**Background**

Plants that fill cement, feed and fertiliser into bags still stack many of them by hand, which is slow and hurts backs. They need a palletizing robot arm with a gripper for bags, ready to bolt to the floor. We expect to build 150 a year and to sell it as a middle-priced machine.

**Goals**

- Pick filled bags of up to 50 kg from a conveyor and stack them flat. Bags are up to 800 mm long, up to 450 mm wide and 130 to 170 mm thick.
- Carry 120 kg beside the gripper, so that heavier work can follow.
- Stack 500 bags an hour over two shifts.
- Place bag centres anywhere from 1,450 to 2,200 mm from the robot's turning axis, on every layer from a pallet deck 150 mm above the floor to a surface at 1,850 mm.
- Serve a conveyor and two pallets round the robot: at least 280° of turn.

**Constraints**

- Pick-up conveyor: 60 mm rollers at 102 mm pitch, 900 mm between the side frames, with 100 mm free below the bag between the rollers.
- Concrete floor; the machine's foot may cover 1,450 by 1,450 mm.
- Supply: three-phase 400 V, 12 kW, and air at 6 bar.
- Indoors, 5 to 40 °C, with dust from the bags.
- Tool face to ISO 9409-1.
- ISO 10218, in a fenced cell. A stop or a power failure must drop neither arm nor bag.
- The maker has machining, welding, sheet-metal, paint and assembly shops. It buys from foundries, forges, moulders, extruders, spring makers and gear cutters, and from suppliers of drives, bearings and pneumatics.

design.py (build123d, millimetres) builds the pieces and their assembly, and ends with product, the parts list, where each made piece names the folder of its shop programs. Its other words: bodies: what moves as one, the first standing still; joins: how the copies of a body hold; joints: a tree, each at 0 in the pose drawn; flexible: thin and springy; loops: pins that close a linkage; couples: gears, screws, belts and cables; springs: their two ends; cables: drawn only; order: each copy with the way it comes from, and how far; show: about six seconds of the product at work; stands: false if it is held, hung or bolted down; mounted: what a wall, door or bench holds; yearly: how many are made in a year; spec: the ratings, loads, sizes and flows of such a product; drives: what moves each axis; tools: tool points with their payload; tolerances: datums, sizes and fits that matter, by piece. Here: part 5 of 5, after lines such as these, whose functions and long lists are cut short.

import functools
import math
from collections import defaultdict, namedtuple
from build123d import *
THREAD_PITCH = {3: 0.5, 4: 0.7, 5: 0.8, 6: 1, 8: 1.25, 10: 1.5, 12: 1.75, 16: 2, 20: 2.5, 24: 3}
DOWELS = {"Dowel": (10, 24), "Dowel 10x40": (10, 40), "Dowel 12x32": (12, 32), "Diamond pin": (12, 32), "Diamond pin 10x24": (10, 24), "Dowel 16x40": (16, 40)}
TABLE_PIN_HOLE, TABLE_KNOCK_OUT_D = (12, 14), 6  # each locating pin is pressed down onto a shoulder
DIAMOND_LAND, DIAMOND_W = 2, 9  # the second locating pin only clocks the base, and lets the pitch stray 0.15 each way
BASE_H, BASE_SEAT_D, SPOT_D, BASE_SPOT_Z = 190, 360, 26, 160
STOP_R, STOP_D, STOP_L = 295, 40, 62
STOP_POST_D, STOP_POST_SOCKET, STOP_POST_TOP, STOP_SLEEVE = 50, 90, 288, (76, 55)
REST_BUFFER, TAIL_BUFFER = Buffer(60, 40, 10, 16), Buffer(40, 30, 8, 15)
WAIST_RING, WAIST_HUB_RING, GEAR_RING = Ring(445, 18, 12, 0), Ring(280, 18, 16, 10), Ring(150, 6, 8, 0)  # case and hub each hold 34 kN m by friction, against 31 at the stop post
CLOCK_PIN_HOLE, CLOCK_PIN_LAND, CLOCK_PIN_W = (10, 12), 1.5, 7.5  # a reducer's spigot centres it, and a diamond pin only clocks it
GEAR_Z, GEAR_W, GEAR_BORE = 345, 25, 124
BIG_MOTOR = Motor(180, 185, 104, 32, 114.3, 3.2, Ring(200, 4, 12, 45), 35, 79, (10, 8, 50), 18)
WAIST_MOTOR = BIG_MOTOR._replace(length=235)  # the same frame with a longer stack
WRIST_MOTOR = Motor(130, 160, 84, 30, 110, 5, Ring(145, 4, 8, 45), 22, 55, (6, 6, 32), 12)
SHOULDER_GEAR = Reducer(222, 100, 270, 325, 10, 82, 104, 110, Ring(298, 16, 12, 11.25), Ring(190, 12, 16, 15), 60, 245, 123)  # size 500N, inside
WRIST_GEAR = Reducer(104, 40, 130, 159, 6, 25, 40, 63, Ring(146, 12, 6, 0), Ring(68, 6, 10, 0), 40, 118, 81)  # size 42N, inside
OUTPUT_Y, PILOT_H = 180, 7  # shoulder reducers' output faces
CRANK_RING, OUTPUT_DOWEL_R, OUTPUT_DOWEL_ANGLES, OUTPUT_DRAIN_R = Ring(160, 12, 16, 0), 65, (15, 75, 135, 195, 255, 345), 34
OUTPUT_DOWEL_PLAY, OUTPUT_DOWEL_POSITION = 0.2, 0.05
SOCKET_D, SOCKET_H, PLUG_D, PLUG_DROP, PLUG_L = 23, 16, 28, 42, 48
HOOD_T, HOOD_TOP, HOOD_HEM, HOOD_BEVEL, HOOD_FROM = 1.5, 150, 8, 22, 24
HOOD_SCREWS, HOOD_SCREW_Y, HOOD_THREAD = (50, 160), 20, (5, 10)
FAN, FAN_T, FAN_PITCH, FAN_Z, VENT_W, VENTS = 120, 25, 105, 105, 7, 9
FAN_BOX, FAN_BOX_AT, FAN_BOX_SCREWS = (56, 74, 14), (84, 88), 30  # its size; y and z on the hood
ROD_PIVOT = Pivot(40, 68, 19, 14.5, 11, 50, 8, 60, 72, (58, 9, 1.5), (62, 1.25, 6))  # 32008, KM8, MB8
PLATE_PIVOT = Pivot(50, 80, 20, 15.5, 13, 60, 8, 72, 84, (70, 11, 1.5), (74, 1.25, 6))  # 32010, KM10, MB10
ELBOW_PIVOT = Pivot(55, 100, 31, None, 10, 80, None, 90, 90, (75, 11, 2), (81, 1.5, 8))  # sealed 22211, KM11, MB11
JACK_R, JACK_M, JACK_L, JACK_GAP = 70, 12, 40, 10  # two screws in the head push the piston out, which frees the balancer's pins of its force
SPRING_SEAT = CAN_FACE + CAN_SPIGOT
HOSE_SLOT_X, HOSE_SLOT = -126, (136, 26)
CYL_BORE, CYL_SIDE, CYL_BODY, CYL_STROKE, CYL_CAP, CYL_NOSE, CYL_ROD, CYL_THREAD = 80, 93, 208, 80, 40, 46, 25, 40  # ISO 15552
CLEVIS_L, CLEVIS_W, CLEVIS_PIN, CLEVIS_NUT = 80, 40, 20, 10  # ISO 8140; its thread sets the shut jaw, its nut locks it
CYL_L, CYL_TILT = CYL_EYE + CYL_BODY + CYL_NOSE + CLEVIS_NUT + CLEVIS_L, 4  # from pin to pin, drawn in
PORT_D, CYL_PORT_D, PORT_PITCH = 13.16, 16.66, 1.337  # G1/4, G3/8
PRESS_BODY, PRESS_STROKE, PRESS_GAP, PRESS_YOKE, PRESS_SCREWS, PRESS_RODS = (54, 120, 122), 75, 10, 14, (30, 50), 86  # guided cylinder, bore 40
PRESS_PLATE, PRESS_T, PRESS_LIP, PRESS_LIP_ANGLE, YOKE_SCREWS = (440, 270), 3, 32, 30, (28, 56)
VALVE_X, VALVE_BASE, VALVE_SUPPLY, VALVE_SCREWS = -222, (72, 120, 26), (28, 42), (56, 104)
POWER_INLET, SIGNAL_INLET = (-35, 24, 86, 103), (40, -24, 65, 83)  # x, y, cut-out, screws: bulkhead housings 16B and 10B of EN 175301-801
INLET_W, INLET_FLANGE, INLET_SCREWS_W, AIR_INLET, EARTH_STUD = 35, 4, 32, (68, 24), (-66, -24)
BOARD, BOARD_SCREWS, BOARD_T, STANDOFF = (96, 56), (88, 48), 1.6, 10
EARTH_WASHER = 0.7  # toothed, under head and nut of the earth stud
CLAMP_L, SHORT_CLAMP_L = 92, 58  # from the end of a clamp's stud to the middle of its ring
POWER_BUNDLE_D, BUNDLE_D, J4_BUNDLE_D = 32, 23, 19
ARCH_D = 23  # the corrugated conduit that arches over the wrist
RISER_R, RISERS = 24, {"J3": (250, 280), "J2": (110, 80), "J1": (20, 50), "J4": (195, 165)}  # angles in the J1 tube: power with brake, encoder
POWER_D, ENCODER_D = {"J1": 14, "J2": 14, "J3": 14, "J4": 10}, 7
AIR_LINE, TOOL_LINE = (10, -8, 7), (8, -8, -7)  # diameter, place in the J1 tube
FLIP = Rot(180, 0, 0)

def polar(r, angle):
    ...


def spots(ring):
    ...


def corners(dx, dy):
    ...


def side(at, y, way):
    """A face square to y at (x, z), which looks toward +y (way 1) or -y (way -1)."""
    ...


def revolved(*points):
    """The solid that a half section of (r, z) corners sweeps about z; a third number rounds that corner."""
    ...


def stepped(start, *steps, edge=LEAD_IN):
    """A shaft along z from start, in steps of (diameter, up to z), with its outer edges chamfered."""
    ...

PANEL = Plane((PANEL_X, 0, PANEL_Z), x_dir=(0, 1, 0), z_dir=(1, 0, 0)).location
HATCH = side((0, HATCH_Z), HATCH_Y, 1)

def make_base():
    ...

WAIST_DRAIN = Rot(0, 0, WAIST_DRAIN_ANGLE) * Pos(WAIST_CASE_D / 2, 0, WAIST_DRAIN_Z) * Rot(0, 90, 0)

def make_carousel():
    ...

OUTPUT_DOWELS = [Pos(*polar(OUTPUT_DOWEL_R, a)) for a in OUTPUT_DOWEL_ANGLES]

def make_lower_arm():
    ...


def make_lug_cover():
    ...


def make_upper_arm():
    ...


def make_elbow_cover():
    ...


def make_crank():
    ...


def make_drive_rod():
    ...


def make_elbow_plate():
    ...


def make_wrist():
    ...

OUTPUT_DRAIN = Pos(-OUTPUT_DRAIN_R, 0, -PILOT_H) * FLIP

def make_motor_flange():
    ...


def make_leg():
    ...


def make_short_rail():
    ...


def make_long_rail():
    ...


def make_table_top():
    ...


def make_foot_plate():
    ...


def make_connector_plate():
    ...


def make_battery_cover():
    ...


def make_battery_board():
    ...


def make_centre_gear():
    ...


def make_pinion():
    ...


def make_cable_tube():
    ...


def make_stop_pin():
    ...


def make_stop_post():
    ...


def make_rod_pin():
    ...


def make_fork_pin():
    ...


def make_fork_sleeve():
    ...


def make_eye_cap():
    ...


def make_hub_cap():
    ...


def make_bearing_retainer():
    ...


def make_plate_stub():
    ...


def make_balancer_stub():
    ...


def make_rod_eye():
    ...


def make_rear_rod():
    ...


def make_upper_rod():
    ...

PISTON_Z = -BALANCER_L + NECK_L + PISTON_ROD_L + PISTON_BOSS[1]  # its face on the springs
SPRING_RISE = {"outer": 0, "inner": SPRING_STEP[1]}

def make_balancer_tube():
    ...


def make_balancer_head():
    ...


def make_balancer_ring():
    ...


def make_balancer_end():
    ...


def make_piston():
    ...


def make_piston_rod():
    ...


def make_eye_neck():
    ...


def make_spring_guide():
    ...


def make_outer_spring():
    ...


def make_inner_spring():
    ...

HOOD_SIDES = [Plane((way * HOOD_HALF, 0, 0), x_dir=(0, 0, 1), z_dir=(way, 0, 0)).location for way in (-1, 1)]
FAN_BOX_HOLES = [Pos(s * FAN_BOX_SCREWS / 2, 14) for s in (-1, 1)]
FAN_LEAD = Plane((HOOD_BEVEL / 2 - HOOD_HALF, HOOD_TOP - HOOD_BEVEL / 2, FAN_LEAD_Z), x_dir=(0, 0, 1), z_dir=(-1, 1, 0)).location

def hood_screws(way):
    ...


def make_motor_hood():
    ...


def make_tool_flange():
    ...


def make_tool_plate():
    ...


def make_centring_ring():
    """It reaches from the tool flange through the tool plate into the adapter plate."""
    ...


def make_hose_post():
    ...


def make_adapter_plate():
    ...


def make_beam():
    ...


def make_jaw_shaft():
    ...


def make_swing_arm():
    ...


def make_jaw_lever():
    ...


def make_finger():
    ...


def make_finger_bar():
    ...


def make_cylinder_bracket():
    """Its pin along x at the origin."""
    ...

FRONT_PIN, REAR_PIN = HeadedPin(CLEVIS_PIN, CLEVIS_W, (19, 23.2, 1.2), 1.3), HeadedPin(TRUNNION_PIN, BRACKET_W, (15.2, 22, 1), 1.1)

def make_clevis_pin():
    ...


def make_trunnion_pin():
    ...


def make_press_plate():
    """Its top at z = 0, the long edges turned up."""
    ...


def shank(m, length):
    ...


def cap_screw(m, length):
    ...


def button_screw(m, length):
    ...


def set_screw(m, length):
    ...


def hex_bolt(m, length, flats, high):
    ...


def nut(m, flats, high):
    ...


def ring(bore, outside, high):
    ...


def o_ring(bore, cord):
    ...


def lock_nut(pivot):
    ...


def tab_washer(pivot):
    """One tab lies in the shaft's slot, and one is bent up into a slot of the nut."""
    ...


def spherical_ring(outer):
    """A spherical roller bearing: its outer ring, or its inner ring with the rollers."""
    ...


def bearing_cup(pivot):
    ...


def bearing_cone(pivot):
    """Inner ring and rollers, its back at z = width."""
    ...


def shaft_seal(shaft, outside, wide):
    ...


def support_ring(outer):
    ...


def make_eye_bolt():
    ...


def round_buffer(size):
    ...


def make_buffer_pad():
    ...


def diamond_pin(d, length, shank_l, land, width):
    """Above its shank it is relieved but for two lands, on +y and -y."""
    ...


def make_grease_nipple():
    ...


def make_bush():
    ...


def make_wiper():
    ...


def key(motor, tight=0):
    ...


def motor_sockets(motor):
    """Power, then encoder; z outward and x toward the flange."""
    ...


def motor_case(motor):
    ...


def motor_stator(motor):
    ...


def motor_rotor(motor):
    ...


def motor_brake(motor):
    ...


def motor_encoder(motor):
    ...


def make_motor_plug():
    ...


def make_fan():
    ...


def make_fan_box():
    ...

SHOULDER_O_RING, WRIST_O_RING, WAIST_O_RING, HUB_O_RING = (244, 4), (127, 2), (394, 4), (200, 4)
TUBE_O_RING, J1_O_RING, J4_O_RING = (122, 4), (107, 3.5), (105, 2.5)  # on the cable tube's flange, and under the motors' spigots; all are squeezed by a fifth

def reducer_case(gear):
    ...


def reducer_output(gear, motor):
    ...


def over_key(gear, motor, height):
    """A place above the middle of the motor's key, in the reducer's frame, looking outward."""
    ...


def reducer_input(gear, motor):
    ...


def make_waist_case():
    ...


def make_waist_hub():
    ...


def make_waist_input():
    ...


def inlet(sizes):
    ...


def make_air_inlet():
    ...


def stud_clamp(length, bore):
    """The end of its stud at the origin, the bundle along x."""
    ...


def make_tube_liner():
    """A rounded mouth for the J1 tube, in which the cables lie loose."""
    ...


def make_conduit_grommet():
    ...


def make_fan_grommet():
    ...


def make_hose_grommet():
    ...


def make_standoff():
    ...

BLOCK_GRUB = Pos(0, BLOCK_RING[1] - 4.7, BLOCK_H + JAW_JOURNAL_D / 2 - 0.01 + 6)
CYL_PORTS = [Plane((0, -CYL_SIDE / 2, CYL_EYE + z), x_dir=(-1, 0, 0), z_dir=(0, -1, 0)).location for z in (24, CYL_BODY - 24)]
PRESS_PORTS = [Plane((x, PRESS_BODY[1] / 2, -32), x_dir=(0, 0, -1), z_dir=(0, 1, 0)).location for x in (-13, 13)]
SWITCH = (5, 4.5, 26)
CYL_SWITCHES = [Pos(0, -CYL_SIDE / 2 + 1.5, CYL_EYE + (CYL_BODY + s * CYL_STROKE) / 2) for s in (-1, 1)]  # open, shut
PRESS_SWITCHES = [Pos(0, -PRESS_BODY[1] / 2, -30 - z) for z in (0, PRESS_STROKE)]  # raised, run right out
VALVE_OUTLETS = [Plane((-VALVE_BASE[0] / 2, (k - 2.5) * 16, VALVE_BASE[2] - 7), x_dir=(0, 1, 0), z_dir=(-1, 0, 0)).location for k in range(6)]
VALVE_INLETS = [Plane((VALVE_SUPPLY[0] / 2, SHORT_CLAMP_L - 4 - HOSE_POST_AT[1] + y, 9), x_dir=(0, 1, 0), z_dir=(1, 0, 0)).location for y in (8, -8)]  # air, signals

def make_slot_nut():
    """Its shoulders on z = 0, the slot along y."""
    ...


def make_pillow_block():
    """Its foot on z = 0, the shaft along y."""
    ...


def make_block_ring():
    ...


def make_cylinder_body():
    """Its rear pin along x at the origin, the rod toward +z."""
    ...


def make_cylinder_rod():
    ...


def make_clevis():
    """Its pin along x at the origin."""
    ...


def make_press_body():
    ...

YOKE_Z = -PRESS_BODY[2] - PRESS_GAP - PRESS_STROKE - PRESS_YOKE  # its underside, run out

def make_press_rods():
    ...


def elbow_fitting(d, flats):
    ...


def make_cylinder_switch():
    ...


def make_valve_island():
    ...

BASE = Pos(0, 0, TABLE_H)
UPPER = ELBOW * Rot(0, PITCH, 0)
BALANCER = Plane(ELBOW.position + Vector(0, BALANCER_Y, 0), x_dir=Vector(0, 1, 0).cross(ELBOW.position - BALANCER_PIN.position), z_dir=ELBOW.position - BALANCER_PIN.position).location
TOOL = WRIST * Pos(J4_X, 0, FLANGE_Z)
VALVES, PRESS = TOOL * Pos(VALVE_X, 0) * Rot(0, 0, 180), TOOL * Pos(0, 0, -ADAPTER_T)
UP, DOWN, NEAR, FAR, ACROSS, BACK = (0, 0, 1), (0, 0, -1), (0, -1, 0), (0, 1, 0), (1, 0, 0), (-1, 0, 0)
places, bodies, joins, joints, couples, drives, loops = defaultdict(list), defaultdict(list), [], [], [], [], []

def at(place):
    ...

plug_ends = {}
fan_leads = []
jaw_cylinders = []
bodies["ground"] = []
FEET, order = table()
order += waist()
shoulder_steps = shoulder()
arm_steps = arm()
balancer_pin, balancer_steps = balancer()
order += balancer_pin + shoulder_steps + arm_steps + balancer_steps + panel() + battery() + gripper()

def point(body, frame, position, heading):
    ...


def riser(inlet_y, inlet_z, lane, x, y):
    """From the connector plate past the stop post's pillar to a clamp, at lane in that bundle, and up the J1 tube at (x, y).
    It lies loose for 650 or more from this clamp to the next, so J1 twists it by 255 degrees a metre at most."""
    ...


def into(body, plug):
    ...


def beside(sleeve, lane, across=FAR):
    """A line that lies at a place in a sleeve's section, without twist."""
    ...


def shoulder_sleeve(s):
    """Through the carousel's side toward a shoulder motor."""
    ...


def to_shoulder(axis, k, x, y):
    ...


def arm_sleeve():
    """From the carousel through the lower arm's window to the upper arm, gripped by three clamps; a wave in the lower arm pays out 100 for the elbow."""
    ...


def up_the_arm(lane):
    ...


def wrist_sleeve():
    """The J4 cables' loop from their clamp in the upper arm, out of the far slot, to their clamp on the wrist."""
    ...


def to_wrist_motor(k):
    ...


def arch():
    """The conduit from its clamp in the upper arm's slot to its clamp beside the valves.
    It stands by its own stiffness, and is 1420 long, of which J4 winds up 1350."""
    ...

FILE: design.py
def to_valves(k):
    return [point("upper arm", UPPER, (-955, 13, 43 + ARCH_LANES[k]), BACK), *beside(arch(), (ARCH_LANES[k], 0), UP), point("gripper", VALVES * VALVE_INLETS[k], (0, 0, 14), DOWN)]


def hose(outlet, body, elbow, *through):
    """From the valve island through the adapter's slot to an elbow on a cylinder; through: places and headings."""
    start = VALVES * VALVE_OUTLETS[outlet] * Pos(0, 0, 14)
    return [point("gripper", start, (0, 0, 0), UP), point("gripper", TOOL, (HOSE_SLOT_X, start.position.Y, -14), DOWN), *(point("gripper", TOOL, *p) for p in through), into(body, elbow * Pos(23, 0, 16))]


def switch_lead(body, switch, y, *through):
    """From a cylinder switch up through the slot to the valve island."""
    return [point(body, switch, (0, 1, -SWITCH[2] / 2), (0, -1, -0.5)), *(point("gripper", TOOL, *p) for p in through), point("gripper", TOOL, (HOSE_X, y, -115), UP), point("gripper", TOOL, (HOSE_X, y, -5), UP),
            point("gripper", TOOL, (VALVE_X + VALVE_BASE[0] / 2, y, VALVE_BASE[2] / 2), (-1, 0, 0))]


def cable(d, through, finish="black rubber"):
    return {"d": d, "finish": finish, "through": through}


HOSE_X = HOSE_SLOT_X - 4  # between the far cylinder and the beam
LANES = ([(-7.8, -4.1), (-1.9, 8.6), (6, -6.4), (9.5, 5.1)], [(-7.8, 2), (-3.3, 7.3), (3.7, 7.1), (7.8, 1.6), (3.4, -5.5), (-5.5, -5.1)])  # places in the base's power bundle and signal bundle

ARM_LANES = [(5.5, 0.6), (0, 7), (-5.5, 0.6), (0, -6.5)]  # in the arm's sleeve: J4 power, J4 encoder, air, tool cable
PAIR_LANES, J4_LANES, ARCH_LANES = (-3.5, 7), (3.5, -5), (-4, 5)  # two lines side by side in a sleeve
cables = []
for k, (inlet_y, inlet_z, _, _) in enumerate((POWER_INLET, SIGNAL_INLET)):  # power with brake, then encoder
    for n, (axis, angles) in enumerate(RISERS.items()):
        x, y = polar(RISER_R, angles[k])
        if axis == "J1":
            rest = [point("carousel", BASE, (x + 70, y - 10, 492 - 8 * k), (1, 0, 0)), point("carousel", plug_ends[axis][k], (70, 0, 0), (-1, 0, 0)), into("carousel", plug_ends[axis][k])]
        elif axis == "J4":
            rest = up_the_arm(ARM_LANES[k]) + to_wrist_motor(k)
        else:
            rest = to_shoulder(axis, k, x, y)
        cables.append(cable(ENCODER_D if k else POWER_D[axis], riser(inlet_y + (10 * n - 8 if k else 15 * n - 33), inlet_z, LANES[k][n], x, y) + rest))
cables.append(cable(AIR_LINE[0], riser(*AIR_INLET, LANES[1][4], *AIR_LINE[1:]) + up_the_arm(ARM_LANES[2]) + to_valves(0)))
cables.append(cable(TOOL_LINE[0], riser(SIGNAL_INLET[0], SIGNAL_INLET[1] - 9, LANES[1][5], *TOOL_LINE[1:]) + up_the_arm(ARM_LANES[3]) + to_valves(1)))
cables += [cable(ARCH_D, arch(), "black plastic"), cable(J4_BUNDLE_D, wrist_sleeve()), *(cable(BUNDLE_D, sleeve) for sleeve in (arm_sleeve(), shoulder_sleeve(-1), shoulder_sleeve(1)))]
for face, box in fan_leads:  # from the power plug round the motor to the fan box, and on through the hood to the fan
    cables.append(cable(4, [point("carousel", face, (-34, -122, BIG_MOTOR.length - 35), (-1, 0, 0)), point("carousel", face, (-97, -40, 120), (0, 1, -0.3)), point("carousel", box, (0, -FAN_BOX[1] / 2, 7), (0, 1, 0))]))
    cables.append(cable(3, [point("carousel", box, (10, FAN_BOX[1] / 2, 7), (0, 1, 0)), point("carousel", face * FAN_LEAD, (-22, 4, 30), ACROSS), point("carousel", face * FAN_LEAD, (0, 0, 14), DOWN),
                            point("carousel", face * FAN_LEAD, (0, 0, -26), DOWN)]))
(near_body, near_cylinder, near_elbows), (far_body, far_cylinder, far_elbows) = jaw_cylinders
cables += [cable(8, through, "black plastic") for through in (
    hose(0, "gripper", PRESS * PRESS_PORTS[0], ((HOSE_X, 60, -112), (0, 0.3, -1)), ((-95, 82, -150), (1, 0.1, 0)), ((-50, 82, -148), (1, 0, 0.1)), ((-14, 77, -112), UP)),
    hose(1, "gripper", PRESS * PRESS_PORTS[1], ((HOSE_X, 44, -112), (0, 0.5, -1)), ((-95, 92, -155), (1, 0.3, 0)), ((-25, 92, -150), (1, -0.1, 0.1)), ((12, 78, -112), (0, -0.1, 1))),
    hose(2, near_body, near_elbows[0], ((HOSE_X, 22, -112), (0, 0.4, -1)), ((-120, 80, -156), (0.6, 1, 0)), ((-50, 104, -156), ACROSS)),
    hose(3, near_body, near_elbows[1], ((HOSE_X, -8, -115), DOWN), ((-95, -35, -153), (1, -0.8, 0)), ((0, -95, -150), ACROSS)),
    hose(4, far_body, far_elbows[1], ((HOSE_X, -22, -105), (0, 0.1, -1)), ((-115, 8, -145), (0.55, 0.8, -0.1))), hose(5, far_body, far_elbows[0], ((HOSE_X, -38, -112), DOWN)))]
for k, (jaw_switch, press_switch) in enumerate(zip(CYL_SWITCHES, PRESS_SWITCHES)):
    apart = 4 * k
    cables += [cable(3, through) for through in (
        switch_lead(near_body, near_cylinder * jaw_switch, 54 - apart, ((40, 82 - 4 * apart, -146 - apart), (-1, 0.3 + k, 0)), ((-20, 98 - apart, -142), BACK), ((-105, 92 - apart, -138), (-1, -0.5, 0))),
        switch_lead(far_body, far_cylinder * jaw_switch, apart - 51, ((-110, 8 * apart - 70, -148), (-1, 0.5 - k, 0))),
        switch_lead("gripper", PRESS * press_switch, apart - 58.5, ((-15, apart - 76, -130 - 6 * apart), (-0.4 - 2 * k, 0, -1)), ((-45, apart - 76, -144 - 3 * apart), BACK), ((-110, apart - 64, -142 - apart), BACK)))]
cables.append(cable(5, [point("ground", BASE * HATCH, (36, 0, -STANDOFF - 10), DOWN), point("ground", BASE, (-20, 200, 50), NEAR), point("ground", BASE, (120, 120, 50), (1, -0.3, 0)), point("ground", BASE, (STOP_R - 5, 70, 48), ACROSS),
                        point("ground", BASE * PANEL, (SIGNAL_INLET[0] + 18, SIGNAL_INLET[1] - 9, -17), UP)]))  # battery board to the signal inlet, with slack to draw the cover out
cables.append(cable(5, [point("ground", BASE * PANEL, (POWER_INLET[0] - 26, POWER_INLET[1] + 8, -17), DOWN), point("ground", BASE * PANEL, (*EARTH_STUD, -6), UP)], "green plastic"))  # the inlet's earth to its stud


# ---- Entries of the product
IRON, MILD, WELDABLE, ALLOY, ALUMINIUM = "ductile iron", "mild steel S235", "structural steel S355", "alloy steel 42CrMo4", "aluminium 6061-T6"
BEARING_STEEL = "bearing steel 100Cr6"
YELLOW, WHITE, BLACK, GREY, CREAM = "#e6c20e paint", "white paint", "black paint", "#9b9791 paint", "#dcdac2 paint"
BLACKENED, ANODISED = "blackened steel", "anodised aluminium"
AXIS_MOTOR = "AC servo motor 7.5 kW 400 V, 35.8 N m rated to 2000 rpm, 88 N m peak and 65 at 2700 rpm, 3000 rpm at most, 180 flange, 24 V brake 72 N m, absolute encoder, thermal protector"
J1_SERVO = "AC servo motor 10 kW 400 V, 48 N m rated to 2000 rpm, 120 N m peak and 90 at 2700 rpm, 3000 rpm at most, 180 flange, 24 V brake 72 N m, absolute encoder, thermal protector"
J4_MOTOR = "AC servo motor 2.6 kW 400 V, 7.2 N m rated to 3500 rpm, 21 N m peak, 4500 rpm at most, 130 flange, 24 V brake 12 N m, absolute encoder, thermal protector"
WAIST_UNIT = "hollow cycloidal reducer of class 700C, flange 470, 35.6 to 1, 6860 N m for 6000 h at 15 rpm, 17150 in a ramp, with main bearings and output seal"
SHOULDER_UNIT = "cycloidal reducer 500N, 123 to 1, 4900 N m, with main bearings, output seal and input gear"
WRIST_UNIT = "cycloidal reducer 42N, 81 to 1, 412 N m, with main bearings, output seal and input gear"
ELBOW_BEARING = "sealed spherical roller bearing 22211, clearance C2, 55 x 100 x 31"
JAW_CYLINDER = "ISO air cylinder 80 x 80 with rear eye MP4, magnetic piston, 3016 N at 6 bar"
PRESS_CYLINDER = "guided air cylinder 40 x 75, magnetic piston, 754 N at 6 bar"


def made(folder, material, finish):
    return {"folder": folder, "material": material, "finish": finish}


def unit(name, material, finish, grams, threads=()):
    return {"bought": name, "material": material, "finish": finish, "grams": grams, **({"threads": list(threads)} if threads else {})}


def thread(mouth, d, length, male=False, pitch=None):
    """A thread that runs down z from its mouth."""
    return {"male": male, "d": d, "pitch": pitch or THREAD_PITCH[d], "from": at(mouth), "to": at(mouth * Pos(0, 0, -length))}


def tappings(face, pattern, d, length, pitch=None):
    return [thread(face * p, d, length, pitch=pitch) for p in pattern]


def output_threads(gear):
    return tappings(FLIP, spots(gear.taps), gear.taps.m, 1.8 * gear.taps.m) + ([thread(OUTPUT_DRAIN, 8, 11)] if gear is SHOULDER_GEAR else [])


def input_threads(gear, size):
    wall = gear.hub / 2 - size.shaft / 2 - 0.4 * size.key[1]
    return [thread(over_key(gear, size, wall), 6, wall - 0.2)]


def output_fits(y_way):
    """A link's dowel holes, placed from its reducer face and its pilot bore."""
    face = side((0, 0), y_way * OUTPUT_Y, y_way)
    inside = face * Pos(0, 0, -PILOT_H / 2)
    return {"datums": [at(face * Pos(0, OUTPUT_DOWEL_R)), at(inside * Pos(0, SHOULDER_GEAR.pilot / 2))],
            "features": [{"at": at(inside * p), "size": "H7", "position": OUTPUT_DOWEL_POSITION} for p in (Pos(), *OUTPUT_DOWELS)]}


def motor_threads(size):
    hood = [t for s, face in zip((-1, 1), HOOD_SIDES) for t in tappings(face * Pos(0, 0, -HOOD_T), hood_screws(s), *HOOD_THREAD)]
    return [thread(socket * Pos(0, 0, SOCKET_H), SOCKET_D, SOCKET_H - 2, True, 1) for socket in motor_sockets(size)] + (hood if size is BIG_MOTOR else [])


def copies(name, shape):
    return [Compound.cast(shape.wrapped.Moved(place.wrapped)) for place in places[name]]


if __name__ == "__main__":
    assembly = Compound(children=[
        *copies("Foot plate", make_foot_plate()),  # Foot plate
        *copies("Leg", make_leg()),  # Leg
        *copies("Long rail", make_long_rail()),  # Long rail
        *copies("Short rail", make_short_rail()),  # Short rail
        *copies("Table top", make_table_top()),  # Table top
        *copies("Base", make_base()),  # Base
        *copies("Carousel", make_carousel()),  # Carousel
        *copies("Lower arm", make_lower_arm()),  # Lower arm
        *copies("Lug cover", make_lug_cover()),  # Lug cover
        *copies("Upper arm", make_upper_arm()),  # Upper arm
        *copies("Elbow cover", make_elbow_cover()),  # Elbow cover
        *copies("Crank", make_crank()),  # Crank
        *copies("Drive rod", make_drive_rod()),  # Drive rod
        *copies("Elbow plate", make_elbow_plate()),  # Elbow plate
        *copies("Wrist", make_wrist()),  # Wrist
        *copies("Motor flange", make_motor_flange()),  # Motor flange
        *copies("Connector plate", make_connector_plate()),  # Connector plate
        *copies("Battery cover", make_battery_cover()),  # Battery cover
        *copies("Battery board", make_battery_board()),  # Battery board
        *copies("Centre gear", make_centre_gear()),  # Centre gear
        *copies("Pinion", make_pinion()),  # Pinion
        *copies("Cable tube", make_cable_tube()),  # Cable tube
        *copies("Stop pin", make_stop_pin()),  # Stop pin
        *copies("Stop post", make_stop_post()),  # Stop post
        *copies("Rod pin", make_rod_pin()),  # Rod pin
        *copies("Fork pin", make_fork_pin()),  # Fork pin
        *copies("Fork sleeve", make_fork_sleeve()),  # Fork sleeve
        *copies("Eye cap", make_eye_cap()),  # Eye cap
        *copies("Hub cap", make_hub_cap()),  # Hub cap
        *copies("Plate stub", make_plate_stub()),  # Plate stub
        *copies("Balancer stub", make_balancer_stub()),  # Balancer stub
        *copies("Bearing retainer", make_bearing_retainer()),  # Bearing retainer
        *copies("Rod eye", make_rod_eye()),  # Rod eye
        *copies("Rear rod", make_rear_rod()),  # Rear rod
        *copies("Upper rod", make_upper_rod()),  # Upper rod
        *copies("Balancer eye", make_rod_eye()),  # Balancer eye
        *copies("Balancer tube", make_balancer_tube()),  # Balancer tube
        *copies("Balancer head", make_balancer_head()),  # Balancer head
        *copies("Balancer ring", make_balancer_ring()),  # Balancer ring
        *copies("Balancer end", make_balancer_end()),  # Balancer end
        *copies("Piston", make_piston()),  # Piston
        *copies("Piston rod", make_piston_rod()),  # Piston rod
        *copies("Eye neck", make_eye_neck()),  # Eye neck
        *copies("Outer spring", make_outer_spring()),  # Outer spring
        *copies("Inner spring", make_inner_spring()),  # Inner spring
        *copies("Spring guide", make_spring_guide()),  # Spring guide
        *copies("Motor hood", make_motor_hood()),  # Motor hood
        *copies("Tool flange", make_tool_flange()),  # Tool flange
        *copies("Tool plate", make_tool_plate()),  # Tool plate
        *copies("Centring ring", make_centring_ring()),  # Centring ring
        *copies("Adapter plate", make_adapter_plate()),  # Adapter plate
        *copies("Hose post", make_hose_post()),  # Hose post
        *copies("Beam", make_beam()),  # Beam
        *copies("Jaw shaft", make_jaw_shaft()),  # Jaw shaft
        *copies("Swing arm", make_swing_arm()),  # Swing arm
        *copies("Jaw lever", make_jaw_lever()),  # Jaw lever
        *copies("Finger", make_finger()),  # Finger
        *copies("Finger bar", make_finger_bar()),  # Finger bar
        *copies("Cylinder bracket", make_cylinder_bracket()),  # Cylinder bracket
        *copies("Clevis pin", make_clevis_pin()),  # Clevis pin
        *copies("Trunnion pin", make_trunnion_pin()),  # Trunnion pin
        *copies("Press plate", make_press_plate()),  # Press plate
        *copies("Axis motor case", motor_case(BIG_MOTOR)),  # Axis motor case
        *copies("Axis motor stator", motor_stator(BIG_MOTOR)),  # Axis motor stator
        *copies("Axis motor rotor", motor_rotor(BIG_MOTOR)),  # Axis motor rotor
        *copies("Axis motor brake", motor_brake(BIG_MOTOR)),  # Axis motor brake
        *copies("Axis motor encoder", motor_encoder(BIG_MOTOR)),  # Axis motor encoder
        *copies("Axis motor key", key(BIG_MOTOR)),  # Axis motor key
        *copies("Waist motor case", motor_case(WAIST_MOTOR)),  # Waist motor case
        *copies("Waist motor stator", motor_stator(WAIST_MOTOR)),  # Waist motor stator
        *copies("Waist motor rotor", motor_rotor(WAIST_MOTOR)),  # Waist motor rotor
        *copies("Waist motor brake", motor_brake(WAIST_MOTOR)),  # Waist motor brake
        *copies("Waist motor encoder", motor_encoder(WAIST_MOTOR)),  # Waist motor encoder
        *copies("Wrist motor case", motor_case(WRIST_MOTOR)),  # Wrist motor case
        *copies("Wrist motor stator", motor_stator(WRIST_MOTOR)),  # Wrist motor stator
        *copies("Wrist motor rotor", motor_rotor(WRIST_MOTOR)),  # Wrist motor rotor
        *copies("Wrist motor brake", motor_brake(WRIST_MOTOR)),  # Wrist motor brake
        *copies("Wrist motor encoder", motor_encoder(WRIST_MOTOR)),  # Wrist motor encoder
        *copies("Wrist motor key", key(WRIST_MOTOR)),  # Wrist motor key
        *copies("Motor plug", make_motor_plug()),  # Motor plug
        *copies("Fan", make_fan()),  # Fan
        *copies("Fan box", make_fan_box()),  # Fan box
        *copies("Waist reducer case", make_waist_case()),  # Waist reducer case
        *copies("Waist reducer hub", make_waist_hub()),  # Waist reducer hub
        *copies("Waist reducer input", make_waist_input()),  # Waist reducer input
        *copies("Shoulder reducer case", reducer_case(SHOULDER_GEAR)),  # Shoulder reducer case
        *copies("Shoulder reducer output", reducer_output(SHOULDER_GEAR, BIG_MOTOR)),  # Shoulder reducer output
        *copies("Shoulder reducer input", reducer_input(SHOULDER_GEAR, BIG_MOTOR)),  # Shoulder reducer input
        *copies("Wrist reducer case", reducer_case(WRIST_GEAR)),  # Wrist reducer case
        *copies("Wrist reducer output", reducer_output(WRIST_GEAR, WRIST_MOTOR)),  # Wrist reducer output
        *copies("Wrist reducer input", reducer_input(WRIST_GEAR, WRIST_MOTOR)),  # Wrist reducer input
        *copies("Rod bearing cup", bearing_cup(ROD_PIVOT)),  # Rod bearing cup
        *copies("Rod bearing cone", bearing_cone(ROD_PIVOT)),  # Rod bearing cone
        *copies("Plate bearing cup", bearing_cup(PLATE_PIVOT)),  # Plate bearing cup
        *copies("Plate bearing cone", bearing_cone(PLATE_PIVOT)),  # Plate bearing cone
        *copies("Elbow bearing outer ring", spherical_ring(True)),  # Elbow bearing outer ring
        *copies("Elbow bearing inner ring", spherical_ring(False)),  # Elbow bearing inner ring
        *copies("Support bearing outer ring", support_ring(True)),  # Support bearing outer ring
        *copies("Support bearing inner ring", support_ring(False)),  # Support bearing inner ring
        *copies("Seal 50x68", shaft_seal(50, 68, 8)),  # Seal 50x68
        *copies("Seal 60x80", shaft_seal(60, 80, 8)),  # Seal 60x80
        *copies("Tube seal", shaft_seal(100, 120, 12)),  # Tube seal
        *copies("Shoulder O-ring", o_ring(*SHOULDER_O_RING)),  # Shoulder O-ring
        *copies("Wrist O-ring", o_ring(*WRIST_O_RING)),  # Wrist O-ring
        *copies("Waist O-ring", o_ring(*WAIST_O_RING)),  # Waist O-ring
        *copies("Hub O-ring", o_ring(*HUB_O_RING)),  # Hub O-ring
        *copies("Tube O-ring", o_ring(*TUBE_O_RING)),  # Tube O-ring
        *copies("J1 motor O-ring", o_ring(*J1_O_RING)),  # J1 motor O-ring
        *copies("J4 motor O-ring", o_ring(*J4_O_RING)),  # J4 motor O-ring
        *copies("Lock nut M40", lock_nut(ROD_PIVOT)),  # Lock nut M40
        *copies("Lock nut M50", lock_nut(PLATE_PIVOT)),  # Lock nut M50
        *copies("Lock nut M55", lock_nut(ELBOW_PIVOT)),  # Lock nut M55
        *copies("Tab washer 40", tab_washer(ROD_PIVOT)),  # Tab washer 40
        *copies("Tab washer 50", tab_washer(PLATE_PIVOT)),  # Tab washer 50
        *copies("Tab washer 55", tab_washer(ELBOW_PIVOT)),  # Tab washer 55
        *copies("Rod bush", make_bush()),  # Rod bush
        *copies("Rod wiper", make_wiper()),  # Rod wiper
        *copies("Eye bolt", make_eye_bolt()),  # Eye bolt
        *copies("Buffer pad", make_buffer_pad()),  # Buffer pad
        *copies("Crank buffer", round_buffer(REST_BUFFER)),  # Crank buffer
        *copies("Tail buffer", round_buffer(TAIL_BUFFER)),  # Tail buffer
        *copies("Stop sleeve", ring(STOP_POST_D - 1, *STOP_SLEEVE)),  # Stop sleeve
        *copies("Grease nipple", make_grease_nipple()),  # Grease nipple
        *copies("Grease plug", hex_bolt(8, 8, 13, 5.3)),  # Grease plug
        *copies("Power inlet", inlet(POWER_INLET)),  # Power inlet
        *copies("Signal inlet", inlet(SIGNAL_INLET)),  # Signal inlet
        *copies("Air inlet", make_air_inlet()),  # Air inlet
        *copies("Air inlet nut", nut(16, 22, 5)),  # Air inlet nut
        *copies("Power clamp", stud_clamp(CLAMP_L, POWER_BUNDLE_D)),  # Power clamp
        *copies("Harness clamp", stud_clamp(CLAMP_L, BUNDLE_D)),  # Harness clamp
        *copies("Conduit clamp", stud_clamp(SHORT_CLAMP_L, ARCH_D)),  # Conduit clamp
        *copies("Lead clamp", stud_clamp(SHORT_CLAMP_L, J4_BUNDLE_D)),  # Lead clamp
        *copies("Tube liner", make_tube_liner()),  # Tube liner
        *copies("Conduit grommet", make_conduit_grommet()),  # Conduit grommet
        *copies("Hose grommet", make_hose_grommet()),  # Hose grommet
        *copies("Fan grommet", make_fan_grommet()),  # Fan grommet
        *copies("Toothed washer", ring(6.4, 11, EARTH_WASHER)),  # Toothed washer
        *copies("Earth nut", nut(6, 10, 5.2)),  # Earth nut
        *copies("Standoff", make_standoff()),  # Standoff
        *copies("Slot nut", make_slot_nut()),  # Slot nut
        *copies("Pillow block", make_pillow_block()),  # Pillow block
        *copies("Pillow block ring", make_block_ring()),  # Pillow block ring
        *copies("Jaw cylinder", make_cylinder_body()),  # Jaw cylinder
        *copies("Jaw cylinder rod", make_cylinder_rod()),  # Jaw cylinder rod
        *copies("Clevis", make_clevis()),  # Clevis
        *copies("Clevis nut", nut(20, 30, CLEVIS_NUT)),  # Clevis nut
        *copies("Circlip", ring(*REAR_PIN.clip)),  # Circlip
        *copies("Circlip 20", ring(*FRONT_PIN.clip)),  # Circlip 20
        *copies("Press cylinder", make_press_body()),  # Press cylinder
        *copies("Press cylinder rods", make_press_rods()),  # Press cylinder rods
        *copies("Jaw elbow", elbow_fitting(CYL_PORT_D, 19)),  # Jaw elbow
        *copies("Elbow fitting", elbow_fitting(PORT_D, 17)),  # Elbow fitting
        *copies("Cylinder switch", make_cylinder_switch()),  # Cylinder switch
        *copies("Valve island", make_valve_island()),  # Valve island
        *copies("Screw M3x8", cap_screw(3, 8)),  # Screw M3x8
        *copies("Screw M4x8", cap_screw(4, 8)),  # Screw M4x8
        *copies("Screw M5x35", cap_screw(5, 35)),  # Screw M5x35
        *copies("Screw M6x16", cap_screw(6, 16)),  # Screw M6x16
        *copies("Screw M6x25", cap_screw(6, 25)),  # Screw M6x25
        *copies("Screw M8x25", cap_screw(8, 25)),  # Screw M8x25
        *copies("Screw M8x30", cap_screw(8, 30)),  # Screw M8x30
        *copies("Screw M8x35", cap_screw(8, 35)),  # Screw M8x35
        *copies("Screw M8x40", cap_screw(8, 40)),  # Screw M8x40
        *copies("Screw M10x25", cap_screw(10, 25)),  # Screw M10x25
        *copies("Screw M10x35", cap_screw(10, 35)),  # Screw M10x35
        *copies("Screw M12x35", cap_screw(12, 35)),  # Screw M12x35
        *copies("Screw M12x45", cap_screw(12, 45)),  # Screw M12x45
        *copies("Screw M12x50", cap_screw(12, 50)),  # Screw M12x50
        *copies("Screw M12x55", cap_screw(12, 55)),  # Screw M12x55
        *copies("Screw M16x55", cap_screw(16, 55)),  # Screw M16x55
        *copies("Screw M16x70", cap_screw(16, 70)),  # Screw M16x70
        *copies("Screw M16x130", cap_screw(16, 130)),  # Screw M16x130
        *copies("Screw M20x70", cap_screw(20, 70)),  # Screw M20x70
        *copies("Button screw M4x10", button_screw(4, 10)),  # Button screw M4x10
        *copies("Button screw M5x10", button_screw(5, 10)),  # Button screw M5x10
        *copies("Button screw M6x12", button_screw(6, 12)),  # Button screw M6x12
        *copies("Set screw M6x6", set_screw(6, 6)),  # Set screw M6x6
        *copies("Set screw M8x10", set_screw(8, 10)),  # Set screw M8x10
        *copies("Set screw M12x40", set_screw(JACK_M, JACK_L)),  # Set screw M12x40
        *copies("Bolt M20x90", hex_bolt(20, 90, 30, 12.5)),  # Bolt M20x90
        *copies("Nut M20", nut(20, 30, 18)),  # Nut M20
        *copies("Washer M20", ring(21, 37, 3)),  # Washer M20
        *copies("Washer M8", ring(8.4, 21, 4)),  # Washer M8
        *copies("Stud M20x55", revolved(*shank(20, 55), (0, 0))),  # Stud M20x55
        *copies("Dowel", stepped(0, DOWELS["Dowel"])),  # Dowel
        *copies("Dowel 10x40", stepped(0, DOWELS["Dowel 10x40"])),  # Dowel 10x40
        *copies("Dowel 12x32", stepped(0, DOWELS["Dowel 12x32"])),  # Dowel 12x32
        *copies("Dowel 16x40", stepped(0, DOWELS["Dowel 16x40"])),  # Dowel 16x40
        *copies("Diamond pin", diamond_pin(*DOWELS["Diamond pin"], TABLE_PIN_HOLE[1], DIAMOND_LAND, DIAMOND_W)),  # Diamond pin
        *copies("Diamond pin 10x24", diamond_pin(*DOWELS["Diamond pin 10x24"], CLOCK_PIN_HOLE[1], CLOCK_PIN_LAND, CLOCK_PIN_W)),  # Diamond pin 10x24
    ])

product = {
    "name": "Four-axis palletizing robot with fork gripper",
    "yearly": 150,
    "pieces": {
        "Foot plate": made("foot_plate", MILD, WHITE),
        "Leg": made("leg", MILD, WHITE),
        "Long rail": made("long_rail", MILD, WHITE),
        "Short rail": made("short_rail", MILD, WHITE),
        "Table top": made("table_top", MILD, WHITE),
        "Base": made("base", IRON, YELLOW),
        "Carousel": made("carousel", IRON, YELLOW),
        "Lower arm": made("lower_arm", IRON, YELLOW),
        "Lug cover": made("lug_cover", MILD, YELLOW),
        "Upper arm": made("upper_arm", IRON, YELLOW),
        "Elbow cover": made("elbow_cover", MILD, YELLOW),
        "Crank": made("crank", IRON, YELLOW),
        "Drive rod": made("drive_rod", IRON, YELLOW),
        "Elbow plate": made("elbow_plate", IRON, YELLOW),
        "Wrist": made("wrist", IRON, YELLOW),
        "Motor flange": made("motor_flange", IRON, YELLOW),
        "Connector plate": made("connector_plate", MILD, "zinc steel"),
        "Battery cover": made("battery_cover", MILD, "zinc steel"),
        "Battery board": made("battery_board", "FR4", "green plastic"),
        "Centre gear": made("centre_gear", ALLOY, "bright steel"),
        "Pinion": made("pinion", ALLOY, "bright steel"),
        "Cable tube": made("cable_tube", WELDABLE, BLACKENED),
        "Stop pin": made("stop_pin", ALLOY, "zinc steel"),
        "Stop post": made("stop_post", WELDABLE, BLACKENED),
        "Rod pin": made("rod_pin", ALLOY, BLACKENED),
        "Fork pin": made("fork_pin", ALLOY, BLACKENED),
        "Fork sleeve": made("fork_sleeve", "steel C45", BLACKENED),
        "Eye cap": made("eye_cap", "steel C45", BLACKENED),
        "Hub cap": made("hub_cap", "steel C45", BLACKENED),
        "Plate stub": made("plate_stub", ALLOY, BLACKENED),
        "Balancer stub": made("balancer_stub", ALLOY, BLACKENED),
        "Bearing retainer": made("bearing_retainer", "steel C45", BLACKENED),
        "Rod eye": made("rod_eye", WELDABLE, YELLOW),
        "Rear rod": made("rear_rod", WELDABLE, YELLOW),
        "Upper rod": made("upper_rod", WELDABLE, YELLOW),
        "Balancer eye": made("rod_eye", WELDABLE, BLACK),
        "Balancer tube": made("balancer_tube", WELDABLE, BLACK),
        "Balancer head": made("balancer_head", WELDABLE, BLACK),
        "Balancer ring": made("balancer_ring", WELDABLE, BLACK),
        "Balancer end": made("balancer_end", "steel C45", BLACK),
        "Piston": made("piston", "cast iron", "cast iron"),
        "Piston rod": made("piston_rod", "hardened shaft steel", "chrome"),
        "Eye neck": made("eye_neck", WELDABLE, BLACK),
        "Outer spring": made("outer_spring", "spring steel", BLACKENED),
        "Inner spring": made("inner_spring", "spring steel", BLACKENED),
        "Spring guide": made("spring_guide", "acetal (POM)", "white plastic"),
        "Motor hood": made("motor_hood", "steel DC01", "#c22a3c paint"),
        "Tool flange": made("tool_flange", "steel C45", "zinc steel"),
        "Tool plate": made("tool_plate", ALUMINIUM, ANODISED),
        "Centring ring": made("centring_ring", "steel C45", BLACKENED),
        "Adapter plate": made("adapter_plate", ALUMINIUM, ANODISED),
        "Hose post": made("hose_post", ALUMINIUM, "black anodised aluminium"),
        "Beam": made("beam", "aluminium 6063-T6", ANODISED),
        "Jaw shaft": made("jaw_shaft", WELDABLE, GREY),
        "Swing arm": made("swing_arm", WELDABLE, GREY),
        "Jaw lever": made("jaw_lever", WELDABLE, GREY),
        "Finger": made("finger", WELDABLE, CREAM),
        "Finger bar": made("finger_bar", WELDABLE, CREAM),
        "Cylinder bracket": made("cylinder_bracket", ALUMINIUM, ANODISED),
        "Clevis pin": made("clevis_pin", "steel C45", "zinc steel"),
        "Trunnion pin": made("trunnion_pin", "steel C45", "zinc steel"),
        "Press plate": made("press_plate", "stainless steel 304", "stainless steel"),
        "Axis motor case": unit(AXIS_MOTOR, "aluminium", BLACK, 7900, motor_threads(BIG_MOTOR)),
        "Axis motor stator": unit(AXIS_MOTOR, "copper", "copper", 7800),
        "Axis motor rotor": unit(AXIS_MOTOR, "steel", "ground steel", 9200),
        "Axis motor brake": unit(AXIS_MOTOR, "steel", "zinc steel", 3300),
        "Axis motor encoder": unit(AXIS_MOTOR, "FR4", "green plastic", 300),
        "Axis motor key": unit("parallel key DIN 6885 A 10 x 8 x 50", "steel C45", "bright steel", 30),
        "Waist motor case": unit(J1_SERVO, "aluminium", BLACK, 11500, motor_threads(WAIST_MOTOR)),
        "Waist motor stator": unit(J1_SERVO, "copper", "copper", 12500),
        "Waist motor rotor": unit(J1_SERVO, "steel", "ground steel", 6100),
        "Waist motor brake": unit(J1_SERVO, "steel", "zinc steel", 3600),
        "Waist motor encoder": unit(J1_SERVO, "FR4", "green plastic", 300),
        "Wrist motor case": unit(J4_MOTOR, "aluminium", BLACK, 2900, motor_threads(WRIST_MOTOR)),
        "Wrist motor stator": unit(J4_MOTOR, "copper", "copper", 3300),
        "Wrist motor rotor": unit(J4_MOTOR, "steel", "ground steel", 1900),
        "Wrist motor brake": unit(J4_MOTOR, "steel", "zinc steel", 1100),
        "Wrist motor encoder": unit(J4_MOTOR, "FR4", "green plastic", 200),
        "Wrist motor key": unit("parallel key DIN 6885 A 6 x 6 x 32", "steel C45", "bright steel", 9),
        "Motor plug": unit("angled M23 motor plug, keyed, IP67", "zinc", "black plastic", 120, [thread(Pos(0, 0, SOCKET_H), SOCKET_D, SOCKET_H - 2, pitch=1)]),
        "Fan": unit("fan 24 V 6 W, 120 x 25", "PBT", "black plastic", 160, tappings(Pos(), corners(FAN_PITCH, FAN_PITCH), 4, FAN_T)),
        "Fan box": unit("terminal box for a fan, 2 poles", "PA6", "black plastic", 45, tappings(FLIP, [FLIP * p * FLIP for p in FAN_BOX_HOLES], 4, 10)),
        "Waist reducer case": unit(WAIST_UNIT, "steel", YELLOW, 44000, [thread(WAIST_DRAIN, 8, 11)]),
        "Waist reducer hub": unit(WAIST_UNIT, "steel", "ground steel", 62000, tappings(Pos(0, 0, BASE_H) * FLIP, spots(WAIST_HUB_RING), 16, 30)),
        "Waist reducer input": unit(WAIST_UNIT, "steel", "ground steel", 6500, tappings(Pos(0, 0, GEAR_Z), spots(GEAR_RING), 8, 17)),
        "Shoulder reducer case": unit(SHOULDER_UNIT, "steel", YELLOW, 21000),
        "Shoulder reducer output": unit(SHOULDER_UNIT, "steel", "ground steel", 34000, output_threads(SHOULDER_GEAR)),
        "Shoulder reducer input": unit(SHOULDER_UNIT, "steel", "ground steel", 2200, input_threads(SHOULDER_GEAR, BIG_MOTOR)),
        "Wrist reducer case": unit(WRIST_UNIT, "steel", "ground steel", 2400),
        "Wrist reducer output": unit(WRIST_UNIT, "steel", "ground steel", 3500, output_threads(WRIST_GEAR)),
        "Wrist reducer input": unit(WRIST_UNIT, "steel", "ground steel", 400, input_threads(WRIST_GEAR, WRIST_MOTOR)),
        "Rod bearing cup": unit("taper roller bearing 32008, 40 x 68 x 19", BEARING_STEEL, "ground steel", 89),
        "Rod bearing cone": unit("taper roller bearing 32008, 40 x 68 x 19", BEARING_STEEL, "ground steel", 181),
        "Plate bearing cup": unit("taper roller bearing 32010, 50 x 80 x 20", BEARING_STEEL, "ground steel", 120),
        "Plate bearing cone": unit("taper roller bearing 32010, 50 x 80 x 20", BEARING_STEEL, "ground steel", 250),
        "Elbow bearing outer ring": unit(ELBOW_BEARING, BEARING_STEEL, "ground steel", 290),
        "Elbow bearing inner ring": unit(ELBOW_BEARING, BEARING_STEEL, "ground steel", 710),
        "Support bearing outer ring": unit("sealed ball bearing 61840, clearance C3, 200 x 250 x 24", BEARING_STEEL, "ground steel", 1150),
        "Support bearing inner ring": unit("sealed ball bearing 61840, clearance C3, 200 x 250 x 24", BEARING_STEEL, "ground steel", 1550),

        "Seal 50x68": unit("rotary shaft seal 50 x 68 x 8, type A, nbr", "rubber NBR", "black rubber", 18),
        "Seal 60x80": unit("rotary shaft seal 60 x 80 x 8, type A, nbr", "rubber NBR", "black rubber", 24),
        "Tube seal": unit("rotary shaft seal 100 x 120 x 12, type A, nbr", "rubber NBR", "black rubber", 58),
        "Shoulder O-ring": {"bought": "ORING 244x4"},
        "Wrist O-ring": {"bought": "ORING 127x2"},
        "Waist O-ring": {"bought": "ORING 394x4"},
        "Hub O-ring": {"bought": "ORING 200x4"},
        "Tube O-ring": {"bought": "ORING 122x4"},
        "J1 motor O-ring": {"bought": "ORING 107x3.5"},
        "J4 motor O-ring": {"bought": "ORING 105x2.5"},
        "Lock nut M40": unit("bearing lock nut KM8, M40x1.5", "steel", BLACKENED, 85, [thread(FLIP, 40, 9, pitch=ROD_PIVOT.nut[2])]),
        "Lock nut M50": unit("bearing lock nut KM10, M50x1.5", "steel", BLACKENED, 150, [thread(FLIP, 50, 11, pitch=PLATE_PIVOT.nut[2])]),
        "Lock nut M55": unit("bearing lock nut KM11, M55x2", "steel", BLACKENED, 160, [thread(FLIP, 55, 11, pitch=ELBOW_PIVOT.nut[2])]),
        "Tab washer 40": unit("tab washer DIN 5406 MB8", "steel", "bright steel", 13),
        "Tab washer 50": unit("tab washer DIN 5406 MB10", "steel", "bright steel", 16),
        "Tab washer 55": unit("tab washer DIN 5406 MB11", "steel", "bright steel", 22),
        "Rod bush": unit("flanged bush 40 x 44 x 40 with grease grooves and holes", "phosphor bronze", "bronze", 95),
        "Rod wiper": unit("metal-cased rod wiper seal 40 x 52 x 7/10, nbr", "rubber NBR", "black rubber", 16),
        "Eye bolt": unit("eye bolt DIN580 M16, 700 kg", "steel", YELLOW, 280, [thread(Pos(), 16, 27, True)]),
        "Buffer pad": unit("polyurethane buffer pad 100 x 40 x 25, 95 Shore A, bonded to a steel plate of 5 with two holes", "TPU", "black rubber", 270),
        "Crank buffer": unit("polyurethane buffer 60 x 40, 95 Shore A, with M10 stud", "TPU", "black rubber", 180, [thread(Pos(), REST_BUFFER.m, REST_BUFFER.stud, True)]),
        "Tail buffer": unit("polyurethane buffer 40 x 30, 95 Shore A, with M8 stud", "TPU", "black rubber", 70, [thread(Pos(), TAIL_BUFFER.m, TAIL_BUFFER.stud, True)]),
        "Stop sleeve": unit("polyurethane buffer sleeve 49 x 76 x 55", "TPU", "black rubber", 175),
        "Grease nipple": unit("grease nipple M8, DIN 71412 A", "steel", "zinc steel", 4, [thread(Pos(), 8, 5.5, True)]),
        "Grease plug": {"bought": "ISO4017 M8x8"},
        "Power inlet": unit("keyed heavy-duty panel connector, 12 x 40 A, 12 x 10 A and earth, 500 V", "aluminium", "grey paint", 260),
        "Signal inlet": unit("keyed heavy-duty panel connector, 42 x 10 A, shielded", "aluminium", "grey paint", 190),
        "Air inlet": unit("bulkhead push-in union for 10 mm tube, M16x1", "brass", "nickel", 40, [thread(Pos(), 16, 24, True, 1)]),
        "Air inlet nut": unit("lock nut M16x1 for a bulkhead union", "brass", "nickel", 9, [thread(FLIP, 16, 5, pitch=1)]),
        "Power clamp": unit("rubber-lined split pipe clamp 29 to 33, on a long M8 stud", "steel", "zinc steel", 85, [thread(Pos(0, 0, 30), 8, 30, True)]),
        "Harness clamp": unit("rubber-lined split pipe clamp 20 to 24, on a long M8 stud", "steel", "zinc steel", 70, [thread(Pos(0, 0, 30), 8, 30, True)]),
        "Lead clamp": unit("rubber-lined split pipe clamp 16 to 20, on an M8 stud", "steel", "zinc steel", 50, [thread(Pos(0, 0, 28), 8, 28, True)]),
        "Conduit clamp": unit("rubber-lined split pipe clamp 20 to 24, on an M8 stud", "steel", "zinc steel", 55, [thread(Pos(0, 0, 28), 8, 28, True)]),
        "Tube liner": unit("press-in conduit end bush for a bore of 88", "PA6", "black plastic", 40),
        "Conduit grommet": unit("split cable grommet for a hole of 45 and a sleeve of 23", "rubber NBR", "black rubber", 45),
        "Hose grommet": unit("oval edge grommet for a slot 136 x 26", "rubber NBR", "black rubber", 20),
        "Fan grommet": unit("sleeve grommet for a hole of 10 and a lead of 3", "rubber NBR", "black rubber", 2),
        "Toothed washer": unit("toothed lock washer DIN 6798 A 6.4", "spring steel", "zinc steel", 0.4),
        "Earth nut": {"bought": "ISO4032 M6"},
        "Standoff": unit("hexagon standoff M3 x 10, male and female", "brass", "brass", 2, [thread(Pos(), 3, 5, True), thread(Pos(0, 0, STANDOFF), 3, 8)]),
        "Slot nut": unit("T-slot nut for profile, slot 8, M8", "steel", "zinc steel", 12, [thread(Pos(0, 0, 2.5), 8, 8.9)]),
        "Pillow block": unit("pillow block UCP205, shaft 25", "cast iron", "zinc steel", 715),
        "Pillow block ring": unit("pillow block UCP205, shaft 25", BEARING_STEEL, "bright steel", 86, [thread(BLOCK_GRUB * Pos(0, 0, -1.6), 6, 4.4)]),
        "Jaw cylinder": unit(JAW_CYLINDER, "aluminium", ANODISED, 3300, tappings(Pos(), CYL_PORTS, CYL_PORT_D, 10, PORT_PITCH)),
        "Jaw cylinder rod": unit(JAW_CYLINDER, "steel C45", "chrome", 1150, [thread(Pos(0, 0, CYL_L - CLEVIS_L - CLEVIS_NUT + CYL_THREAD), 20, CYL_THREAD, True, 1.5)]),
        "Clevis": unit("rod clevis ISO 8140, M20x1.5", "steel", "zinc steel", 640, [thread(Pos(0, 0, -CLEVIS_L / 2), 20, CLEVIS_L / 2, pitch=1.5)]),
        "Clevis nut": {"bought": "ISO4035 M20x1.5"},
        "Circlip": {**unit("external circlip DIN 471, 16", "spring steel", BLACKENED, 1), "flexible": True},
        "Circlip 20": {**unit("external circlip DIN 471, 20", "spring steel", BLACKENED, 1.3), "flexible": True},
        "Press cylinder": unit(PRESS_CYLINDER, "aluminium", ANODISED, 1650, tappings(Pos(), corners(*PRESS_SCREWS), 8, 18) + tappings(Pos(), PRESS_PORTS, PORT_D, 8, PORT_PITCH)),
        "Press cylinder rods": unit(PRESS_CYLINDER, "steel C45", "chrome", 1150, tappings(Pos(0, 0, YOKE_Z + PRESS_YOKE), corners(*YOKE_SCREWS), 6, PRESS_YOKE)),
        "Jaw elbow": unit("push-in elbow G3/8 for 8 mm tube, with flow control", "brass", "nickel", 45, [thread(Pos(), CYL_PORT_D, 7, True, PORT_PITCH)]),
        "Elbow fitting": unit("push-in elbow G1/4 for 8 mm tube, with flow control", "brass", "nickel", 30, [thread(Pos(), PORT_D, 7, True, PORT_PITCH)]),
        "Cylinder switch": unit("magnetic cylinder switch 24 V, PNP, with slot clamp", "PA6", "black plastic", 2),
        "Valve island": unit("valve island, three 5/2 solenoid valves 24 V 3 W with two coils, check valve, one regulator plate, silencers, pressure switch and eight sensor inputs", "aluminium", "black plastic", 1100),
        "Screw M3x8": {"bought": "ISO4762 M3x8"},
        "Screw M4x8": {"bought": "ISO4762 M4x8"},
        "Screw M5x35": {"bought": "ISO4762 M5x35"},
        "Screw M6x16": {"bought": "ISO4762 M6x16", "finish": "zinc steel"},
        "Screw M6x25": {"bought": "ISO4762 M6x25", "finish": "zinc steel"},
        "Screw M8x25": {"bought": "ISO4762 M8x25"},
        "Screw M8x30": {"bought": "ISO4762 M8x30"},
        "Screw M8x35": {"bought": "ISO4762 M8x35"},
        "Screw M8x40": {"bought": "ISO4762 M8x40"},
        "Screw M10x25": {"bought": "ISO4762 M10x25"},
        "Screw M10x35": {"bought": "ISO4762 M10x35"},
        "Screw M12x35": {"bought": "ISO4762 M12x35", "finish": "zinc steel"},
        "Screw M12x45": {"bought": "ISO4762 M12x45", "finish": YELLOW},
        "Screw M12x50": {"bought": "ISO4762 M12x50"},
        "Screw M12x55": {"bought": "ISO4762 M12x55", "finish": YELLOW},
        "Screw M16x55": {"bought": "ISO4762 M16x55"},
        "Screw M16x70": {"bought": "ISO4762 M16x70", "finish": YELLOW},
        "Screw M16x130": {"bought": "ISO4762 M16x130"},
        "Screw M20x70": {"bought": "ISO4762 M20x70"},
        "Button screw M4x10": {"bought": "ISO7380 M4x10"},
        "Button screw M5x10": {"bought": "ISO7380 M5x10"},
        "Button screw M6x12": {"bought": "ISO7380 M6x12"},
        "Set screw M6x6": {"bought": "ISO4026 M6x6"},
        "Set screw M8x10": {"bought": "ISO4026 M8x10"},
        "Set screw M12x40": {"bought": "ISO4026 M12x40"},
        "Bolt M20x90": {"bought": "ISO4017 M20x90", "finish": "zinc steel"},
        "Nut M20": {"bought": "ISO4032 M20"},
        "Washer M20": {"bought": "ISO7089 M20"},
        "Washer M8": unit("thick washer DIN 7349 M8", "steel", "zinc steel", 9),
        "Stud M20x55": {"bought": "ROD M20x55"},
        "Dowel": {"bought": "ISO2338 10x24"},
        "Dowel 10x40": {"bought": "ISO2338 10x40"},
        "Dowel 12x32": {"bought": "ISO2338 12x32"},
        "Dowel 16x40": unit("hardened dowel pin ISO 8734 A, 16 m6 x 40, 60 HRC", BEARING_STEEL, "ground steel", 63),
        "Diamond pin": unit("hardened and ground diamond locating pin 12 x 32, shank p6", BEARING_STEEL, "ground steel", 23),
        "Diamond pin 10x24": unit("hardened and ground diamond locating pin 10 x 24, shank p6", BEARING_STEEL, "ground steel", 12),
    },
    "bodies": dict(bodies),
    "joins": joins,
    "tolerances": {"Lower arm": output_fits(1), "Crank": output_fits(-1)},
    "joints": joints,
    "loops": loops,
    "couples": couples,
    "drives": drives,
    "tools": [{"on": "Tool flange-1", "at": at(TOOL), "payload_kg": 120}],  # beside the gripper, which is meant for bags of 50
    "springs": [{"copy": f"{name.title()} spring-1", "from": ["balancer", at(BALANCER * Pos(0, 0, SPRING_SEAT + rise))], "to": ["balancer rod", at(BALANCER * Pos(0, 0, PISTON_Z - rise))]} for name, rise in SPRING_RISE.items()],
    # The cabinet stands apart: 3 x 380 V, 25 A, with its breaker, four servo drives, a fused 24 V 10 A supply, brake outputs, a safety unit that watches the axes' speeds, and a two-channel stop circuit that cuts the drives and drops the brakes.
    # Power inlet: J1, J2, J3 each 4 x 4 mm2 (400 V, 27 A rated on J1 and 20 A on the others, 49 A peak) and J4 4 x 1.5 mm2 (7 A, 20 A peak), each from its own drive; in the same cables 24 V 1 A for each brake and 24 V 0.25 A for the J2 and J3 fans.
    # Signal inlet: four shielded encoder cables (5 V 0.15 A from their drives, serial data, motor thermal switch) and the tool cable (16 cores, 24 V 1 A: six valve coils, pressure switch, six cylinder switches, to the I/O board).
    # Battery board: 3.4 V from two lithium cells of 3.6 V and 2.6 Ah, each behind a diode, so that one holds while the other is changed; 0.1 mA to each encoder's backup pair at the signal inlet, 18 months unpowered.
    # Earth: 6 mm2 from the power inlet to the stud, and a core to each motor's case. All lines through J1 are robot cables for 360 degrees of twist a metre.
    # Air inlet: 6 bar through 10 mm tube to the valve island, 8 mm tubes on to the cylinders; on a stop the valves stay as they are and the check valve keeps the jaws shut. The tubes stand among the cables
    # The robot works in a fenced cell, whose gate is in the stop circuit; its links have no guards.
    "cables": cables,
    "order": order,
    "show": [
        {"move": {"press": -PRESS_STROKE, "J2": 30, "J3": 55}, "seconds": 1.2},
        {"move": {"near grip": CYL_STROKE, "far grip": CYL_STROKE}, "seconds": 0.5},
        {"move": {"press": 0}, "seconds": 0.3},
        {"move": {"J2": 5, "J3": 15}, "seconds": 0.8},
        {"move": {"J1": 100, "J4": -90}, "seconds": 2},
        {"move": {"J2": 55, "J3": 65}, "seconds": 0.9},
        {"move": {"near grip": 0, "far grip": 0}, "seconds": 0.4},
        {"move": {"J1": 0, "J2": 0, "J3": 0, "J4": 0}, "seconds": 1.4},
    ],
    "stands": False,
    "mounted": FEET,  # each on four M16 anchors, which belong to the floor
    "spec": {"grams": 1_650_000, "volts": 400, "watts": 12000},
}
